Hand-over note: top hook for a 6.3 t lever chain hoist

The customer builds hand-operated lever hoists that run on two falls of chain. They need the top hook assembly: a swivelling hook with a safety latch, and the yoke that joins it to the hoist. It hangs on slings, shackles and beam clamps, hook uppermost. They want 6,000 a year, for new hoists and as spares.

**Load.** 6.3 t (61.8 kN), shared equally by the two falls. It must take a proof load of 1.25 times that without permanent set, and hold 4 times without letting go.

**What it joins**
- One side takes the hoist's 16 mm top pin, which passes through a hanger plate 12 mm thick, rounded to 18 mm radius about the pin.
- The other side holds the last link of a 10 x 30 load chain to EN 818-7. Links are at least 12 mm wide inside, at most 34 mm outside, and up to 10.8 mm thick at the weld. The next link stands across the first.
- Pin and chain attachment lie 104 mm apart, square to the pull. The pin is 11 mm further from the hook.

**Use**
- Fittings 42 mm thick must pass the open mouth, and the bowl must be at least 60 mm across, as several slings may share it.
- The latch must shut by itself in any position and need no more than 10 N at its end, because people work it with a gloved thumb.
- Unloaded, the hook must turn by hand through full circles.
- Headroom is short: no more than 220 mm from the load's seat in the hook to the top pin.
- One person hangs it overhead, so no more than 6 kg.
- It lives outdoors. Rain must not stay inside, and the swivel must take oil without being opened.
- Chains are replaced in service. That job must not disturb whatever holds the hook.

The maker is a drop forge with its own machine shop. Its milling cutters are stock ones with square corners.

The designer's answer:

**Where the load goes**

The rating is 61.8 kN and the proof load 77 kN. Each fall carries 30.9 kN, one through the top pin and one through the chain's last link. With the hook's axis midway, 52 mm from each, equal falls balance and the yoke hangs straight. The yoke is then a short beam, pulled up in the middle and down at both ends.

I measure from the middle of the bowl, up the shank. The top pin sits at 163.5 mm and the chain anchor at 152.5 mm.

**Holding a hook that turns**

The usual answer is a threaded shank with a nut above a crosshead. A 32 mm plain neck has 804 mm² and carries 61,800 / 804 = 77 MPa. A thread of equal area is M36, and its nut is about 61 mm over the corners and 31 mm high. It also needs a lock that survives endless swivelling. A head turned on the neck needs only 47 mm of diameter and 17 mm of height, and cannot unscrew. It does mean that the yoke must open to let it in, so I split the yoke along the hook's axis into two halves.

Each half has a half-ring ledge inside a 63 mm boss, and the two ledges make the seat. Between the 2.5 mm chamfer of the 33 mm bore and the 1 mm chamfer of the head, the contact ring runs from 38 to 45 mm: 456 mm². Two rain grooves in the head take 28 mm² of it, which makes 61,800 / 428 = 144 MPa at the rating.

A ball thrust bearing would turn more easily under load. The nearest size over this neck is 35 x 52 x 12 mm, which means a wider pocket, 12 mm more headroom and a seal, and its closed rings can't pass the 47 mm head. The brief asks for turning by hand unloaded, so greased steel on steel will do. The head has 0.5 mm of play all round and 1 mm endways.

The whole load turns round the corner where ledge meets pocket wall, so that corner gets a 1 mm radius. The head's chamfer clears it even with the head pushed fully to one side. Our T-slot cutters are square-cornered and must step round this radius, which I estimate costs two minutes or so a half. I accept that, and the first piece needs its root inspected.

With the hook uppermost, the pocket is a cup. A drain, 6 mm wide and 4 mm deep across the joint, leads from its closed end into the slot for the hanger plate. Oil run into the mouth of the boss reaches the ledge from above.

While the yoke hangs, its ledge rests on the head, and water in the mouth would have to seep past it. So the head's face has two opposite grooves, 4 mm wide and 2 mm deep, from its rim to 0.3 mm short of the neck fillet. Cut in the ledge, they would notch its root. The bore's chamfer leaves their inner ends 19 - 18.3 = 0.7 mm open, where a 2 mm chamfer would leave only 0.2 mm. A head pushed to one side narrows one groove's opening and widens the other's.

**Yoke halves**

Both slots are 13 mm wide, which gives the 12 mm hanger plate 0.5 mm a side. The cheeks outside them are 10 mm thick and the yoke is 33 mm over them. The top pin gets a 17 mm hole.

One forging used twice would save a die, but turning a half over swaps its ends, so the pin end would get the chain end's pads too, and they would have to be milled off to pass the 12 mm plate. So there are two opposite-handed forgings in 42CrMo4, with 5° of draft on the outer walls. Joint face, seat and pads are milled, and holes are drilled rather than forged. Both are hardened and tempered to about 36 HRC.

Bolts could join the halves, but nobody should ever open this joint. Three 9 mm rivets do it: two flank the boss and one sits beyond its closed end, around the seat that tries to spread the halves. They sit on lands 10 mm high, so they grip 20 mm. They are cold-headed from soft C10C, and the tails are upset at assembly.

**The chain anchor**

The chain has to come off, so its pin is a removable bolt. The link limits its diameter: 12 mm inside at worst, so the shank is 11.9 mm. Double shear gives 30,900 / (2 x 111) = 139 MPa. Bending is the real problem, and since I cannot add diameter I shorten the span. Pads milled in the chain slot stand 1 mm proud on each side and leave 11 mm between them. A 10.8 mm weld still passes, with 0.2 mm to spare in all. The pads also leave each cheek 11 mm thick at the bolt, 10.5 mm of it bearing inside the outer chamfer, in holes reamed to 12 mm. The bolt is 42CrMo4, headed, turned, cross-drilled, hardened and blackened.

A nut tightened on the cheeks would squeeze the slot onto the link. So the shank is 34 mm long in a 33 mm yoke, and the washer stops on the shoulder, 1 mm clear of the rear cheek. An M10 castle nut and a split pin only retain the bolt.

**Hook**

The bowl is drawn on a 34 mm radius. At its back the load line lies about 61 mm from the centroid of the section, which makes 3.8 kNm of bending on top of the pull, highest at the inner edge. A full 61 x 36 mm block there would waste weight at the back, so the section has a thick inner rim and a back little more than half as thick.

The hook is drop-forged flat in 42CrMo4, with one parting plane and draft on the section's edges. Head and neck are turned, the head's grooves are milled, the latch lug is drilled, and the hook is tempered like the yoke.

**Latch**

The latch closes against the inside of the hook's tip, so a slack sling trying to leave presses it harder shut. It opens 55.8°, until it meets the neck. It is 1.5 mm S235 sheet, formed to a channel and zinc plated; a forged latch would add weight for nothing, since the latch takes no working load.

A single coil on one side of the lug would push the latch askew. I use a double torsion spring in 1.3 mm stainless wire, with 5.4 turns on each side, which also fills the room between lug and ears. One coil gives about 140 Nmm per radian (EI of 26,600 Nmm² over 190 mm of wire). It is wound up 48° at fitting, of which about 46° remains once it settles on the pivot's sleeve. Two coils then press with 2 x 140 x 0.8 / 70 = 3 N at the latch's end when shut, and 7 N when open.

The pivot is an M5 x 40 socket screw with a nylon-insert nut. With no spacer, tightening it would clamp the ears on the coils. Clamped open, the latch would let a sling slip out, so a sleeve on the screw keeps the ears apart and turns with them in the lug. It is turned from stainless steel, 7 mm across and 29 mm long. The nut is tightened to 3 Nm, which presses the sleeve with about 3,000 N, or 174 MPa. The lug's 7.1 mm hole leaves 2.4 mm of wall at the parting. The ears have as much round the screw, but in thinner and softer steel, so they would tear first.

**Bought parts and assembly**

Bought parts are the latch screw and nut, and the anchor's washer, castle nut and split pin.

1. Coat neck, head and ledges with MoS2 paste, but leave the head's grooves clear. Lay the hook in the rear half and close the front half over it.
2. Line up the pin holes with mandrels, then insert and set the rivets.
3. Check that the hook turns, proof load the unit on test pins, and paint it with the seat, the chain pads, the reamed holes and the lug's hole kept bare.
4. Fit the spring astride the lug, push the sleeve through both, then fit the latch, screw and nut. Tighten the nut to 3 Nm.
5. Fit the anchor bolt, washer and nut. Run the nut up finger tight, back it off to the nearest slot, and fit the split pin.

**Check against the brief**

- **Proof load, 77 kN:** not met by the sum for the anchor bolt. Neck and seat see only 96 and 180 MPa, but the bolt bends at 1.25 x 770 = 960 MPa, and 42CrMo4 at 36 HRC may yield from about 900. It needs the stronger steel here too; then bowl, ledge root and anchor bolt need the test.
- **Four times the rating:** not met by the sum, and still to be pull tested. The anchor bolt is the weakest piece; with the link's pull spread over 10 mm and the cheeks bearing evenly, I estimate 15,450 x 8.25 / 165 = 770 MPa of bending in it at the rating, so it will be well into yield at four times. That makes 3,100 MPa, and 42CrMo4 at 36 HRC bears about 1,900 even when fully plastic (1.7 x 1,100), so the bolt must be of a stronger steel. Its strength in bending and shear together has to be worked out first, and it may cost toughness.
- **Top pin, hanger plate and chain:** met. The chain is the tight one, with an 11.9 mm shank in a link that may be only 12 mm wide, and 11 mm between pads for a 10.8 mm weld. The plate's 18 mm radius has at least 20 mm of slot round the pin, and a groove of 18 mm radius takes the second link's 17 mm.
- **42 mm through the mouth:** met, about 49 mm with the latch fully open.
- **Bowl, 60 mm across:** met, with about 67 mm at the tightest place.
- **Latch, 10 N at most and self-closing:** met by the sum, 3 to 7 N, of which the latch's own weight takes only about 0.2 N in the worst position. Its end can rock about 0.1 x 70 / 10 = 0.7 mm sideways, as the sleeve has 0.1 mm of play in the 10 mm lug.
- **Full swivel by hand:** met. There is no stop, and lug and latch clear the boss by at least 97.5 - 93 - 1 = 3.5 mm. Under load, friction holds the hook.
- **Headroom, 220 mm:** met, 34 + 163.5 = 197.5 mm.
- **Mass, 6 kg:** met on an estimate of 5.3 kg, to be weighed.
- **Oil:** met. The open mouth leads it to the ledge.
- **Rain:** met. Water in the mouth passes the ledge through the head's grooves, one of which is always open by 0.7 mm or more, and the pocket drains.
- **Chain change:** met. Only the anchor bolt comes out. Its shoulder is narrow, so the nut must stay finger tight; a spanner could crush the washer.

The model that follows still has the anchor bolt in 42CrMo4. Please don't release it until the stronger steel is settled: the bolt could drop a load.

design.py (build123d, millimetres) builds the pieces and their assembly, and ends with product, the parts list, where each made piece names the folder of its shop programs. Its other words: bodies: what moves as one, the first standing still; joins: how the copies of a body hold; joints: a tree, each at 0 in the pose drawn; holds_by: the pair that keeps a setting, or hand, or load; stops: copies that meet at the end of a range; springs: their two ends; order: each copy with the way it comes from, and how far; show: about six seconds of the product at work; stands: false if it is held, hung or bolted down; mounted: what a wall, door or bench holds; set: formed after fitting; part_of: the larger machine; carries: the load of its use; yearly: how many are made in a year; spec: the ratings, loads, sizes and flows of such a product; turn: leaves its place by turning.

FILE: design.py
"""Swivel top hook of a two-fall lever chain hoist, 6.3 t: hook, riveted yoke, chain anchor and safety latch."""

from functools import cache
from math import cos, radians, sin, sqrt, tan

from build123d import *


# Hook and yoke are drawn flat: origin in the middle of the bowl, Y along the shank, Z across the parting.
rated_newtons = 61800
bowl_height = 84  # middle of the bowl above the hook's lowest point
draft_angle = 5

# Hook, from shank to tip: inner edge, outer edge, thickness, and how far the round section has become a rim with a thin back
shoulder_y, shoulder_chamfer, shank_d, bowl_r = 100, 1.5, 40, 34
rim_t = 36
hook_rows = [
    ((shank_d / 2, shoulder_y), (-shank_d / 2, shoulder_y), shank_d, 0),
    ((18.5, 91.5), (-20.5, 95), 39, 0),
    ((16.5, 81.5), (-22, 89.5), 37.5, 0.1),
    ((14.5, 71.5), (-25, 84), 36.5, 0.3),
    ((11, 61), (-31.5, 79), rim_t, 0.55),
    ((4.5, 50), (-40.5, 75.5), rim_t, 0.8),
    ((-5, 39.5), (-53, 70), rim_t, 0.95),
    ((-16, 30.5), (-67.5, 60), rim_t, 1),
    ((-26.5, 22), (-82, 43), rim_t, 1),
    ((-33, 10.5), (-92.5, 20), rim_t, 1),
    ((-34.5, -2), (-95.5, -6), rim_t, 1),
    ((-31.5, -14), (-89, -33), rim_t, 1),
    ((-24, -24.5), (-73, -58), rim_t, 1),
    ((-13, -31.5), (-46, -77), rim_t, 1),
    ((0, -bowl_r), (-11, -bowl_height), rim_t, 1),
    ((13, -31.5), (24, -76), 35.5, 1),
    ((24, -24), (50.5, -56.5), 34, 1),
    ((31, -12.5), (65.5, -32), 31, 0.95),
    ((35, -1.5), (70.5, -12.5), 28, 0.8),
    ((41, 9), (72.5, 2), 24.5, 0.55),
    ((49.5, 19.5), (75.5, 13.5), 21, 0.3),
    ((58, 29), (79, 22), 18, 0.1),
    ((66, 36.5), (82.5, 28.5), 15.5, 0),
    ((72.5, 41), (84.5, 33.5), 13, 0),
    ((77.5, 42.5), (85, 37), 9.5, 0),
    ((81, 42), (83.5, 40), 3.5, 0),
]
# Control points of half a section, in per cent of its depth and of its half thickness; both leave the parting with draft
round_section = [(0, 0), (0.6, 13), (3, 39), (14, 72), (30, 95), (50, 103), (70, 95), (86, 72), (97, 39), (99.4, 13), (100, 0)]
rim_section = [(0, 0), (1, 25), (3, 70), (12, 102), (27, 103), (42, 73), (58, 55), (80, 55), (97, 53), (99.2, 20), (100, 0)]
neck_d, neck_fillet = 32, 2
head_d, head_y, head_h, head_chamfer = 47, 115, 17, 1  # the chamfer clears the radius at the ledge's root
groove_d, groove_end = 4, neck_d / 2 + neck_fillet + 0.3  # two grooves let rain past the ledge, and end short of the neck fillet
pivot = (22.5, 83)
lug_hole_d, ear_hole_d = 7.1, 5.2  # the lug takes the latch's sleeve, the ears its screw
lug_r, lug_t, lug_edge_r, lug_root_r = 6, 10, 1.5, 1.5
lug_foot, lug_top = (8, 69), (12, 93)

# Yoke half
land_h, cheek_h, rib_h = 10, 16.5, 20  # above the joint face
yoke_top, yoke_corner_r, flank_angle, edge_r = 175, 15.5, 11.5, 2
rivet_x, rivet_y, top_rivet_y = 47, 116.5, 159.5
rivet_places = [(-rivet_x, rivet_y), (rivet_x, rivet_y), (0, top_rivet_y)]
yoke_bottom = rivet_y - yoke_corner_r
pin_x = 52
top_pin, top_pin_d, ear_blend_r = (pin_x, 163.5), 17, 14  # takes the hoist's top pin
anchor = (-pin_x, 152.5)
anchor_hole_d, anchor_chamfer = 12, 0.5  # reamed
rib_x, rib_y, rib_end_y, rib_slope = -62.5, 165.5, 155.5, 25
rib_outer_r, rib_inner_r, rib_end_r, rib_top_r, rib_root_r = 12, 5, 4, 3, 1.5
step_y, step_run, step_r = 130, 4.5, 3.5
trough_w, trough_slope, trough_r, trough_edge_r = 40, 21, 4, 2.5
boss_d, boss_end_y, boss_end_rise, boss_end_r, boss_blend_r = 63, 141, 4, 12, 3
collar_d, collar_y, collar_edge_r, collar_root_r = 56, 97.5, 1.5, 1
panel_y, panel_w, panel_l, panel_r, panel_depth = 123.5, 23, 13, 2, 0.8
mouth_d, mouth_y = 46, shoulder_y + 2.5
bore_d, bore_chamfer = neck_d + 1, 2.5  # the chamfer keeps the inner ends of the head's grooves open
pocket_d, pocket_y = head_d + 1, head_y + head_h + 1
ledge_root_r = 1  # the whole load turns round this corner
drain_start, drain_end, drain_w, drain_depth = (19, 128), (38, 144), 6, 2  # lets water out of the pocket and oil in
slot_w, slot_x, slot_y, slot_corner_r, slot_root_r = 13, 28, 134, 16, 3  # takes a link of 10 x 30 load chain (EN 818-7)
pad_gap, pad_d, pad_slope = 11, 22, 45  # milled pads hold the anchor bolt close beside the link, whose weld is 10.8 at most
link_y, link_r, link_w = anchor[1] + 31, 18, 20  # room for the second link, which stands across the first
reach = 100  # sketches that are trimmed later run out this far

# Rivet
rivet_d, rivet_hole_d = 9, 9.2
rivet_head_d, rivet_head_h, rivet_flat_d, rivet_skirt_h, rivet_edge_r = 14, 6.5, 9, 1, 2

# Anchor bolt
bolt_af, bolt_head_h, bolt_head_angle, bolt_chamfer = 16, 6.5, -18, 0.8
bolt_d, bolt_fillet = 11.9, 0.3  # a link of 10 x 30 load chain (EN 818-7) is 12 or more wide inside
bolt_shank_l = 2 * cheek_h + 1  # its shoulder stands past the rear cheek and stops the washer, so the nut can't squeeze the chain slot
bolt_lead_in, bolt_root_r = 0.2, 0.4  # at the shoulder
bolt_thread_d, bolt_pitch, bolt_point = 10, 1.5, 1  # M10
bolt_thread_z, bolt_l = -bolt_shank_l - bolt_pitch, bolt_shank_l + 17  # the thread runs out under the washer
cross_hole_d, cross_hole_z = 2.5, -bolt_shank_l - 11.8  # for the split pin

# Latch, about its pivot
latch_t, latch_w, latch_ear_w, latch_bend_r = 1.5, 30, 32, 1.5
latch_centre, latch_r, latch_depth, latch_end_angle = (-116.5, -33.5), 130, 6, -17.5
latch_ear_r, latch_ear_angle, latch_blend_r, latch_corner_r = 5, 137, 12, 3.5
joggle_y, joggle_l, joggle_r = -7, 3.5, 4
notch_y, notch_r = -69.9, 14
latch_tilt, latch_swing = 14, 55.8  # shut on the tip; open against the neck
sleeve_d = 7  # keeps the ears apart, inside the spring's coils

# Double torsion spring, about the pivot; its angles are taken from the shank's axis
wire_d, coil_r, coil_pitch, coil_turns = 1.3, 5, 1.4, 5  # the coils fill the room between lug and ears, and centre the latch
loop_l, loop_w, loop_r, loop_angle = 18, 11.6, 2.6, 12.2
leg_l, leg_angle = 41, 22.9
knee_l, toe_angle = 4, 8  # the legs turn in to pass the latch's joggle
preload_angle = 48  # each coil is wound up this far when the latch is shut, which gives 3 N at its end
coil_angle = 360 * coil_turns + 180 - loop_angle - leg_angle
leg_z = loop_w / 2 + coil_pitch * coil_angle / 360

# Standard parts
screw_d, screw_head_d, screw_head_h, socket_af = 5, 8.5, 5, 4
screw_l, socket_depth = 40, 2.75
lock_nut_af, lock_nut_hexagon_h, lock_nut_h = 8, 4.7, 6.2
washer_bore, washer_d, washer_t = 10.5, 20, 2
castle_af, castle_h, castle_slot_z, castle_slot_w = 16, 12, 8, 2.8
split_pin_d, split_pin_l, split_pin_spread = 2.3, 25, 75

DOWN = (Align.CENTER, Align.CENTER, Align.MAX)


def nearest(things, point):
    return things.sort_by_distance(point)[0]


def rounded(*corners):
    """A face through corners (x, y) or (x, y, radius)."""
    with BuildLine() as rim:
        FilletPolyline([c[:2] for c in corners], radius=[(*c, 0)[2] for c in corners], close=True)
    return Face(rim.wire())


def hook_section(inner, outer, thickness, rim):
    """Half a section of the hook, from its inner edge over to its outer edge."""
    inner, outer = Vector(inner), Vector(outer)
    shares = [(Vector(a) * (1 - rim) + Vector(b) * rim) / 100 for a, b in zip(round_section, rim_section)]
    poles = [inner + (outer - inner) * s.X + Vector(0, 0, s.Y * thickness / 2) for s in shares]
    return Face(Wire([Edge.make_bspline(poles, [0, 0, 0, *range(9), 8, 8, 8], 3), Edge.make_line(outer, inner)]))


@cache
def hook_half():
    """The hook's body and latch lug on one side of the parting."""
    with BuildPart() as half:
        with BuildSketch():
            with BuildLine():
                nose = CenterArc(pivot, lug_r, -65, 140)
                Polyline(nose @ 1, lug_top, lug_foot, nose @ 0)
            make_face()
        extrude(amount=lug_t / 2, taper=draft_angle)
        fillet(half.edges().group_by(Axis.Z)[-1], lug_edge_r)
        loft([hook_section(*row) for row in hook_rows])
        fillet(nearest(half.edges(), (neck_d / 2, pivot[1], lug_t / 2)), lug_root_r)
    return half.part


def make_hook():
    with BuildPart() as hook:
        add(hook_half())
        mirror(about=Plane.XY)
        with BuildSketch() as stem:
            with Locations((0, head_y)):
                Rectangle(head_d / 2, head_h, align=Align.MIN)
            chamfer(stem.vertices().group_by(Axis.X)[-1], head_chamfer)
            with Locations((0, shoulder_y)):
                Rectangle(neck_d / 2 + neck_fillet, head_y - shoulder_y, align=Align.MIN)
            with Locations((neck_d / 2, shoulder_y)):
                RectangleRounded(head_d, head_y - shoulder_y, neck_fillet, align=Align.MIN, mode=Mode.SUBTRACT)
        revolve(axis=Axis.Y)
        with BuildSketch():
            heel, run = shank_d / 2 - shoulder_chamfer, 2 * shoulder_chamfer
            Polygon((heel, shoulder_y), (heel + run, shoulder_y - run), (heel + run, shoulder_y), align=None)
        revolve(axis=Axis.Y, mode=Mode.SUBTRACT)
        with Locations(pivot):
            Hole(lug_hole_d / 2)
        with Locations(*[(0, head_y, side * (groove_end + head_d / 2)) for side in (1, -1)]):  # an end mill, run in towards the neck
            Cylinder(groove_d / 2, head_d, mode=Mode.SUBTRACT)
    return hook.part


def flank_x(y):
    """Half the yoke's width at y."""
    return rivet_x + yoke_corner_r / cos(radians(flank_angle)) + (y - rivet_y) * tan(radians(flank_angle))


def drafted_end(y):
    """The plane of a forged wall that faces the hook at y."""
    return Plane((0, y, 0), z_dir=Vector(0, 1, 0).rotate(Axis.X, -draft_angle))


@cache
def yoke_body():
    """The outside of a yoke half, on its joint face."""
    with BuildSketch() as outline:
        ear_r = (flank_x(top_pin[1]) - pin_x) * cos(radians(flank_angle))
        ear_start = Vector(top_pin) + Vector(ear_r, 0).rotate(Axis.Z, -flank_angle)
        add(rounded((-flank_x(yoke_top), yoke_top, rib_outer_r), (-flank_x(yoke_bottom), yoke_bottom, yoke_corner_r),
                    (flank_x(yoke_bottom), yoke_bottom, yoke_corner_r), (ear_start.X, ear_start.Y), (pin_x, yoke_top)))
        with Locations(top_pin):
            Circle(ear_r)
        fillet(nearest(outline.vertices(), (pin_x - ear_r, yoke_top)), ear_blend_r)
    with BuildPart() as collar:
        with BuildSketch(Plane.XZ.offset(-panel_y)):
            Circle(collar_d / 2)
        extrude(amount=reach)
        split(bisect_by=drafted_end(collar_y))
        fillet(collar.faces().sort_by(Axis.Y)[0].edges(), collar_edge_r)
    with BuildPart() as panel:
        with BuildSketch(Plane((0, panel_y, boss_d / 2 - 4 * panel_depth))):
            RectangleRounded(panel_w - panel_depth, panel_l - panel_depth, panel_r)
        extrude(amount=boss_d / 2, taper=-3 * draft_angle)
        Cylinder(boss_d / 2 - panel_depth, 4 * reach, rotation=(90, 0, 0), mode=Mode.SUBTRACT)
    with BuildPart() as half:
        with BuildSketch(Plane.YZ):  # rivet lands, stepping up to the cheeks
            add(rounded((collar_y, -land_h), (2 * reach, -land_h), (2 * reach, cheek_h), (step_y + step_run, cheek_h, step_r), (step_y, land_h, step_r), (collar_y, land_h)))
        extrude(amount=reach, both=True)
        with BuildSketch(Plane.XY.offset(cheek_h)):  # rib round the anchor bolt
            left, top = 10 - reach, 2 * reach - 10
            add(rounded(*[(*p, rib_end_r) for p in ((0, rib_y), (0, top), (left, top), (left, rib_end_y), (rib_x, rib_end_y))], (rib_x, rib_y, rib_inner_r)))
        extrude(amount=rib_h - cheek_h, taper=rib_slope)
        fillet(half.edges().group_by(Axis.Z)[-1], rib_top_r)
        fillet(nearest(half.edges(), (-pin_x, rib_y, cheek_h)), rib_root_r)
        with BuildSketch(Plane.XZ):  # middle land
            brim = trough_w / 2 + rib_h * tan(radians(trough_slope))
            add(rounded((-trough_w / 2, land_h, trough_r), (trough_w / 2, land_h, trough_r), (brim, land_h + rib_h), (-brim, land_h + rib_h)))
        extrude(amount=-2 * reach, mode=Mode.SUBTRACT)
        with BuildSketch():  # boss
            add(rounded((0, collar_y), (boss_d / 2, collar_y), (boss_d / 2, boss_end_y, boss_end_r), (0, boss_end_y + boss_end_rise)))
        revolve(axis=Axis.Y, revolution_arc=-180)
        fillet([nearest(half.edges(), (side * trough_w / 2, anchor[1], rib_h)) for side in (1, -1)], trough_edge_r)
        fillet(nearest(half.edges(), (0, boss_end_y + boss_end_rise, land_h)), boss_blend_r)
        extrude(outline.sketch, amount=boss_d / 2 + 1, taper=draft_angle, mode=Mode.INTERSECT)
        fillet(nearest(half.edges(), (0, yoke_top, land_h)), edge_r)
        add(split(collar.part, Plane.XY, mode=Mode.PRIVATE))
        fillet(nearest(half.edges(), (0, yoke_bottom + collar_d / 2 * tan(radians(draft_angle)), collar_d / 2)), collar_root_r)
        add(panel.part, mode=Mode.SUBTRACT)
    return half.part


@cache
def yoke_slots(pad_stock=0):
    """The hollows in the joint face: a slot at each end, a groove across the chain slot, a pad in it, and the pocket's drain."""
    with BuildPart() as slots:
        with BuildSketch():
            add(rounded((slot_x, slot_y, slot_corner_r), (reach, slot_y), (reach, 2 * reach), (slot_x, 2 * reach)))
        extrude(amount=slot_w / 2, taper=2 * draft_angle)
        fillet(slots.edges().group_by(Axis.Z)[-1], slot_root_r)
        mirror(about=Plane.YZ)
        with BuildSketch(Plane.XY.shift_origin((anchor[0], link_y))):
            add(rounded((-link_w / 2, 0), (-link_w / 4, -link_r, slot_root_r), (link_w / 4, -link_r, slot_root_r), (link_w / 2, 0)))
        revolve(axis=Axis((0, link_y, 0), (1, 0, 0)), revolution_arc=-180)
        with BuildSketch(Plane((*anchor, slot_w / 2), z_dir=(0, 0, -1))):
            Circle(pad_d / 2)
        extrude(amount=(slot_w - pad_gap) / 2 + pad_stock, taper=pad_slope, mode=Mode.SUBTRACT)
        with BuildSketch():
            SlotArc(Edge.make_line(drain_start, drain_end), drain_w)
        extrude(amount=drain_depth, taper=pad_slope)
    return slots.part


@cache
def make_front_yoke():
    with BuildPart() as half:
        add(yoke_body())
        add(yoke_slots(), mode=Mode.SUBTRACT)
        with BuildSketch():  # mouth, ledge and pocket for the hook's head
            add(rounded((0, 0), (mouth_d / 2, 0), (mouth_d / 2, mouth_y), (bore_d / 2, mouth_y), (bore_d / 2, head_y - bore_chamfer),
                        (bore_d / 2 + bore_chamfer, head_y), (pocket_d / 2, head_y, ledge_root_r), (pocket_d / 2, pocket_y), (0, pocket_y)))
        revolve(axis=Axis.Y, mode=Mode.SUBTRACT)
        for places, d in ((rivet_places, rivet_hole_d), ([anchor], anchor_hole_d), ([top_pin], top_pin_d)):
            with Locations(*places):
                Hole(d / 2)
        chamfer(nearest(half.edges(), (*anchor, cheek_h)), anchor_chamfer)
    return half.part


def make_rear_yoke():
    return mirror(make_front_yoke(), Plane.YZ)


def rivet_section():
    """A quarter of the set rivet's section: half the shank and one head."""
    with BuildSketch() as section:
        with BuildLine():
            top, rim = land_h + rivet_head_h, rivet_head_d / 2
            body = Polyline((rivet_flat_d / 2, top), (0, top), (0, 0), (rivet_d / 2, 0), (rivet_d / 2, land_h), (rim, land_h), (rim, land_h + rivet_skirt_h))
            TangentArc(body @ 1, body @ 0, tangent=(0, 1))
        make_face()
        fillet(nearest(section.vertices(), body @ 0), rivet_edge_r)
    return section.sketch


def make_rivet(tail=None):
    """As set, with a head at each end; given the length of its tail, as it is before setting."""
    with BuildPart() as rivet:
        with BuildSketch(Plane.XZ):
            add(rivet_section())
        revolve(axis=Axis.Z)
        if tail:
            Cylinder(rivet_d / 2, tail, align=DOWN)
        else:
            mirror(about=Plane.XY)  # the set head repeats the first
    return rivet.part


def bolt_head_profile():
    """Half the section of the bolt's head, before its hexagon is trimmed."""
    corner = bolt_af / 2 / cos(radians(30))
    return [(corner, 0), (corner, bolt_head_h - bolt_chamfer), (corner - 2 * bolt_chamfer, bolt_head_h), (0, bolt_head_h)]


def make_anchor_bolt():
    with BuildPart() as bolt:
        with BuildSketch(Plane.XZ):
            end = bolt_thread_d / 2
            add(rounded((0, -bolt_l), (end - bolt_point, -bolt_l), (end, bolt_point - bolt_l), (end, -bolt_shank_l, bolt_root_r),
                        (bolt_d / 2 - bolt_lead_in, -bolt_shank_l), (bolt_d / 2, bolt_lead_in - bolt_shank_l), (bolt_d / 2, 0, bolt_fillet), *bolt_head_profile()))
        revolve(axis=Axis.Z)
        with BuildSketch():
            RegularPolygon(bolt_af / 2, 6, major_radius=False)
        extrude(amount=bolt_l, both=True, mode=Mode.INTERSECT)
        with Locations(Plane.XZ * Pos(0, cross_hole_z)):
            Hole(cross_hole_d / 2)
    return bolt.part


def latch_form(inset):
    """The latch's outside, filled in (inset 0), or its inside (inset of one thickness)."""
    with BuildPart() as form:
        with BuildSketch(Plane.YZ):
            ear, body = latch_ear_w / 2 - inset, latch_w / 2 - inset
            side = [(-reach, body, 0), (joggle_y - joggle_l, body, joggle_r + inset), (joggle_y, ear, joggle_r + latch_t - inset), (reach / 4, ear, 0)]
            add(rounded(*[(y, -z, r) for y, z, r in side], *side[::-1]))
        extrude(amount=reach / 4, both=True)
        with Locations(latch_centre):
            Cylinder(latch_r - inset, reach, rotation=(0, 0, 180), mode=Mode.INTERSECT)
        back = form.faces().sort_by(Axis.X)[-1]
        fillet([e for e in back.edges() if abs(e.center().Z) > 1], latch_bend_r + latch_t - inset)
    return form.part


def make_latch():
    with BuildSketch() as side:
        end = Vector(latch_centre) + Vector(2 * latch_r, 0).rotate(Axis.Z, latch_end_angle)
        Polygon(latch_centre, end, (end.X, latch_ear_r), (0, latch_ear_r), align=None)
        with Locations(latch_centre):
            Circle(latch_r - latch_depth, mode=Mode.SUBTRACT)
        with BuildLine():
            ear = CenterArc((0, 0), latch_ear_r, 90, latch_ear_angle)
            slope = PolarLine(ear @ 1, reach / 4, direction=ear % 1)
            Polyline(slope @ 1, ((slope @ 1).X, latch_ear_r), ear @ 0)
        make_face()
        fillet(nearest(side.vertices(), (latch_ear_r, joggle_y - joggle_l)), latch_blend_r)
        fillet(nearest(side.vertices(), (0, notch_y)), latch_corner_r)
    with BuildPart() as latch:
        add(latch_form(0))
        add(latch_form(latch_t), mode=Mode.SUBTRACT)
        extrude(side.sketch, amount=latch_ear_w, both=True, mode=Mode.INTERSECT)
        with Locations((0, notch_y - notch_r)):  # seats on the hook's tip
            Cylinder(notch_r, reach, rotation=(0, 90, 0), mode=Mode.SUBTRACT)
        Hole(ear_hole_d / 2)
    return latch.part


def make_latch_spring():
    """A loop that bears on the hook's neck, a coil on each side of the lug, and two legs that bear inside the latch."""
    with BuildLine() as path:
        FilletPolyline((-coil_r, -loop_l, 0), (-coil_r, -loop_l, loop_w / 2), (-coil_r, 0, loop_w / 2), radius=loop_r)
        coil = Helix(coil_pitch, leg_z - loop_w / 2, coil_r, lefthand=True, mode=Mode.PRIVATE).rotate(Axis.Z, 180).translate((0, 0, loop_w / 2))
        add(coil)
        knee = coil @ 1 + Vector(0, knee_l).rotate(Axis.Z, -coil_angle)
        FilletPolyline(coil @ 1, knee, knee + Vector(0, leg_l - knee_l).rotate(Axis.X, -toe_angle).rotate(Axis.Z, -coil_angle), radius=loop_r)
    with BuildPart() as spring:
        with BuildSketch(Plane((-coil_r, -loop_l, 0))):
            Circle(wire_d / 2)
        sweep(path=path.wire(), is_frenet=True)
        mirror(about=Plane.XY)
    return spring.part


def make_latch_sleeve():
    """Fills the room between the latch's ears, and turns with them in the lug."""
    with BuildPart() as sleeve:
        Cylinder(sleeve_d / 2, latch_ear_w - 2 * latch_t)
        Hole(ear_hole_d / 2)
    return sleeve.part


def make_latch_screw():
    """ISO 4762."""
    with BuildPart() as screw:
        with Locations((0, 0, screw_head_h)):
            Cylinder(screw_head_d / 2, screw_head_h, align=DOWN)
        Cylinder(screw_d / 2, screw_l, align=DOWN)
        chamfer(screw.edges().sort_by(Axis.Z)[-1], screw_d / 10)
        chamfer(screw.edges().sort_by(Axis.Z)[0], screw_d / 10)
        with BuildSketch(Plane.XY.offset(screw_head_h)):
            RegularPolygon(socket_af / 2, 6, major_radius=False)
        extrude(amount=-socket_depth, mode=Mode.SUBTRACT)
    return screw.part


def make_anchor_washer():
    """ISO 7089."""
    with BuildPart() as washer:
        with BuildSketch():
            Circle(washer_d / 2)
            Circle(washer_bore / 2, mode=Mode.SUBTRACT)
        extrude(amount=washer_t)
    return washer.part

def nut_blank(d, across_flats, hexagon_h):
    """A bevelled hexagon with its bore."""
    with BuildPart() as nut:
        with BuildSketch(Plane.XZ):
            r, bevel = across_flats / 2, d / 10
            Polygon((d / 2, 0), (r - bevel / 2, 0), (r + 2 * bevel, 1.5 * bevel), (r + 2 * bevel, hexagon_h - 1.5 * bevel),
                    (r - bevel / 2, hexagon_h), (d / 2, hexagon_h), align=None)
        revolve(axis=Axis.Z)
        with BuildSketch():
            RegularPolygon(r, 6, major_radius=False)
        extrude(amount=hexagon_h, mode=Mode.INTERSECT)
    return nut.part


def make_latch_nut():
    """ISO 7040, with a nylon insert."""
    with BuildPart() as nut:
        add(nut_blank(screw_d, lock_nut_af, lock_nut_hexagon_h))
        with BuildSketch(Plane.XY.offset(lock_nut_hexagon_h)):
            Circle(lock_nut_af / 2 - screw_d / 20)
            Circle(screw_d / 2, mode=Mode.SUBTRACT)
        extrude(amount=lock_nut_h - lock_nut_hexagon_h)
        chamfer(nut.faces().sort_by(Axis.Z)[-1].outer_wire().edges(), screw_d / 10)
    return nut.part


def make_anchor_nut():
    """DIN 935, slotted for a split pin."""
    with BuildPart() as nut:
        add(nut_blank(bolt_thread_d, castle_af, castle_h))
        with BuildSketch(Plane.XY.offset(castle_slot_z)):
            with PolarLocations(castle_af / 2, 6, start_angle=30):
                Rectangle(castle_af / 2, castle_slot_w)
        extrude(amount=castle_h, mode=Mode.SUBTRACT)
    return nut.part


def make_split_pin():
    """ISO 1234: half-round wire, along Y through the nut, with its legs spread."""
    r, flat = split_pin_d / 2, castle_af / 2
    with BuildLine() as path:
        eye = CenterArc((0, -flat - 2.5 * r), r, -90, 135)
        throat = JernArc(eye @ 1, eye % 1, r * (1 + sqrt(2)), -45)
        shank = Line(throat @ 1, (0, flat))
        bend = JernArc(shank @ 1, shank % 1, 2 * r, -split_pin_spread)
        PolarLine(bend @ 1, split_pin_l - shank.length - bend.length, direction=bend % 1)
    with BuildPart() as pin:
        with BuildSketch(Plane.YZ.shift_origin(eye @ 0)):
            Circle(r)
            split(bisect_by=Plane.YZ, keep=Keep.BOTTOM)
        sweep(path=path.wire())
        mirror(about=Plane.YZ)
    return pin.part


upright = Pos(0, 0, bowl_height) * Rot(90, 0, 0)

on_bolt = upright * Pos(*anchor, cheek_h) * Rot(0, 0, bolt_head_angle)


def at(x, y, z=0):
    """Where a point of the flat drawing lies in the product."""
    return list((upright * Pos(x, y, z)).position)


if __name__ == "__main__":
    rivet = make_rivet()
    assembly = Compound(children=[
        upright * make_front_yoke(),  # Front yoke-1
        upright * Rot(0, 180, 0) * make_rear_yoke(),  # Rear yoke-1
        *[upright * Pos(place) * rivet for place in rivet_places],  # Rivet
        on_bolt * make_anchor_bolt(),  # Anchor bolt-1
        on_bolt * Pos(0, 0, -bolt_shank_l) * Rot(180, 0, 0) * make_anchor_washer(),  # Anchor washer-1
        on_bolt * Pos(0, 0, -bolt_shank_l - washer_t) * Rot(180, 0, 0) * make_anchor_nut(),  # Anchor nut-1
        on_bolt * Pos(0, 0, cross_hole_z) * Rot(180, 0, 0) * make_split_pin(),  # Split pin-1
        upright * make_hook(),  # Hook-1
        upright * Pos(pivot) * Rot(0, 0, latch_tilt) * make_latch(),  # Latch-1
        upright * Pos(pivot) * Rot(0, 0, -loop_angle) * make_latch_spring(),  # Latch spring-1
        upright * Pos(pivot) * make_latch_sleeve(),  # Latch sleeve-1
        upright * Pos(*pivot, latch_ear_w / 2) * Rot(0, 0, 30) * make_latch_screw(),  # Latch screw-1
        upright * Pos(*pivot, -latch_ear_w / 2) * Rot(180, 0, 0) * make_latch_nut(),  # Latch nut-1
    ])

loop_tip = Vector(pivot) + Vector(-coil_r, -loop_l).rotate(Axis.Z, -loop_angle)
leg_tip = Vector(coil_r, -knee_l, leg_z) + Vector(0, knee_l - leg_l).rotate(Axis.X, toe_angle)
leg_tips = [Vector(pivot) + Vector(leg_tip.X, leg_tip.Y, side * leg_tip.Z).rotate(Axis.Z, leg_angle) for side in (1, -1)]
latch_tip = Vector(pivot) + Vector(latch_centre[0] + sqrt(latch_r**2 - (notch_y - latch_centre[1]) ** 2), notch_y).rotate(Axis.Z, latch_tilt)
front, rear = [0, -1, 0], [0, 1, 0]
rivets = ["Rivet-1", "Rivet-2", "Rivet-3"]

product = {
    "name": "Swivel top hook with yoke and safety latch, 6.3 t",
    "yearly": 6000,
    "part_of": "lever chain hoist",
    "stands": False,
    "mounted": ["Front yoke-1", "Rear yoke-1"],  # in a lift the hook hangs on a beam clamp, and the yoke carries the hoist by its top pin and chain
    "pieces": {  # hook, yoke and rivets are painted together after riveting, not one by one
        "Hook": {"folder": "hook", "material": "alloy steel 42CrMo4", "finish": "#b8141f paint"},
        "Front yoke": {"folder": "front_yoke", "material": "alloy steel 42CrMo4", "finish": "#b8141f paint"},
        "Rear yoke": {"folder": "rear_yoke", "material": "alloy steel 42CrMo4", "finish": "#b8141f paint"},
        "Rivet": {"folder": "rivet", "material": "cold-heading steel C10C", "finish": "#b8141f paint", "set": True},
        "Anchor bolt": {"folder": "anchor_bolt", "material": "alloy steel 42CrMo4", "finish": "blackened steel",
                        "threads": [{"male": True, "d": bolt_thread_d, "pitch": bolt_pitch, "from": [0, 0, -bolt_l], "to": [0, 0, bolt_thread_z]}]},
        "Latch": {"folder": "latch", "material": "mild steel S235", "finish": "#a8924a zinc steel"},
        "Latch spring": {"folder": "latch_spring", "material": "stainless spring steel 301", "finish": "stainless steel"},
        "Latch sleeve": {"folder": "latch_sleeve", "material": "stainless steel 303", "finish": "stainless steel"},
        "Anchor washer": {"bought": "ISO7089 M10", "finish": "zinc steel"},
        "Anchor nut": {"bought": "castle nut DIN 935 M10, class 8", "finish": "zinc steel", "material": "steel",
                       "threads": [{"male": False, "d": bolt_thread_d, "pitch": bolt_pitch, "from": [0, 0, 0], "to": [0, 0, castle_h]}]},
        "Split pin": {"bought": f"split pin ISO 1234 {cross_hole_d} x {split_pin_l}", "finish": "zinc steel", "material": "mild steel", "set": True},  # its legs are spread after fitting
        "Latch screw": {"bought": f"ISO4762 M5x{screw_l}", "finish": "blackened steel"},
        "Latch nut": {"bought": "ISO7040 M5", "finish": "zinc steel"},
    },
    "bodies": {
        "yoke": ["Front yoke-1", "Rear yoke-1", *rivets],
        "anchor": ["Anchor bolt-1", "Anchor washer-1", "Anchor nut-1", "Split pin-1"],
        "hook": ["Hook-1", "Latch spring-1"],
        "latch": ["Latch-1", "Latch sleeve-1", "Latch screw-1", "Latch nut-1"],  # clamped together, they turn in the lug
    },
    "joins": [[rivet, "Rear yoke-1", "stake"] for rivet in rivets],
    "joints": [
        {"name": "swivel", "type": "hinge", "on": "yoke", "moves": "hook", "at": at(0, head_y), "axis": [0, 0, 1], "holds_by": "hand"},
        {"name": "latch", "type": "hinge", "on": "hook", "moves": "latch", "at": at(*pivot), "axis": rear, "range": [0, latch_swing]},
        {"name": "anchor", "type": "hinge", "on": "yoke", "moves": "anchor", "at": at(*anchor), "axis": rear},  # the bolt is free to turn in the cheeks; head and washer limit its end play
    ],
    "stops": [{"joint": "latch", "at": angle, "between": ["Latch-1", "Hook-1"]} for angle in (0, latch_swing)],
    "springs": [{"copy": "Latch spring-1", "from": ["hook", at(*loop_tip)], "to": ["latch", at(*tip)]} for tip in leg_tips],
    "order": [
        {"put": ["Rear yoke-1"]},
        {"put": ["Hook-1"], "from": front, "travel": 40, "grease": "MoS2 paste on neck, head and both ledges, but not in the head's grooves"},
        {"put": ["Front yoke-1"], "from": front, "travel": 40},
        {"put": rivets, "from": front, "travel": 60},  # set while mandrels hold the anchor and top pin holes in line
        {"put": ["Latch spring-1"], "from": [1, 0, 0], "travel": 80},
        {"put": ["Latch sleeve-1"], "from": front, "travel": 45},
        {"put": ["Latch-1"], "turn": {"at": at(*latch_tip), "axis": rear, "angle": 20}, "path": [[-2, 0, 3], [0, -40, 0]]},
        {"put": ["Latch screw-1"], "from": front, "travel": 45},
        {"put": ["Latch nut-1"], "from": rear, "travel": 20},  # tightened to 3 Nm, which clamps the ears on the sleeve
        {"put": ["Anchor bolt-1"], "from": front, "travel": 60},
        {"put": ["Anchor washer-1"], "from": rear, "travel": 25},
        {"put": ["Anchor nut-1"], "from": rear, "travel": 25},  # finger tight against the shoulder, then back to the nearest slot
        {"put": ["Split pin-1"], "from": [sin(radians(-bolt_head_angle)), 0, cos(radians(bolt_head_angle))], "travel": 35},
    ],
    "show": [
        {"move": {"latch": latch_swing}, "seconds": 1.2},
        {"move": {"latch": 0}, "seconds": 0.4},
        {"move": {"swivel": 360}, "seconds": 3},
        {"move": {"latch": latch_swing}, "seconds": 1},
        {"move": {"latch": 0}, "seconds": 0.4},
    ],
    "carries": [{"on": ["Hook-1"], "newtons": rated_newtons}],
    "spec": {
        "loads": [{"on": "Hook-1", "newtons": rated_newtons, "way": [0, 0, -1], "at": at(0, -bowl_r)},
                  {"on": "Anchor bolt-1", "newtons": rated_newtons / 2, "way": [0, 0, 1], "at": at(anchor[0], anchor[1] - bolt_d / 2)},  # one fall of chain
                  *[{"on": half, "newtons": rated_newtons / 4, "way": [0, 0, 1], "at": at(pin_x, top_pin[1] + top_pin_d / 2, side * (cheek_h + slot_w / 2) / 2)}
                    for half, side in (("Front yoke-1", 1), ("Rear yoke-1", -1))]],  # the other fall, through the top pin
        "work": [{"drive": "latch", "by": "finger", "out": "latch", "travel": latch_swing}],
    },
}
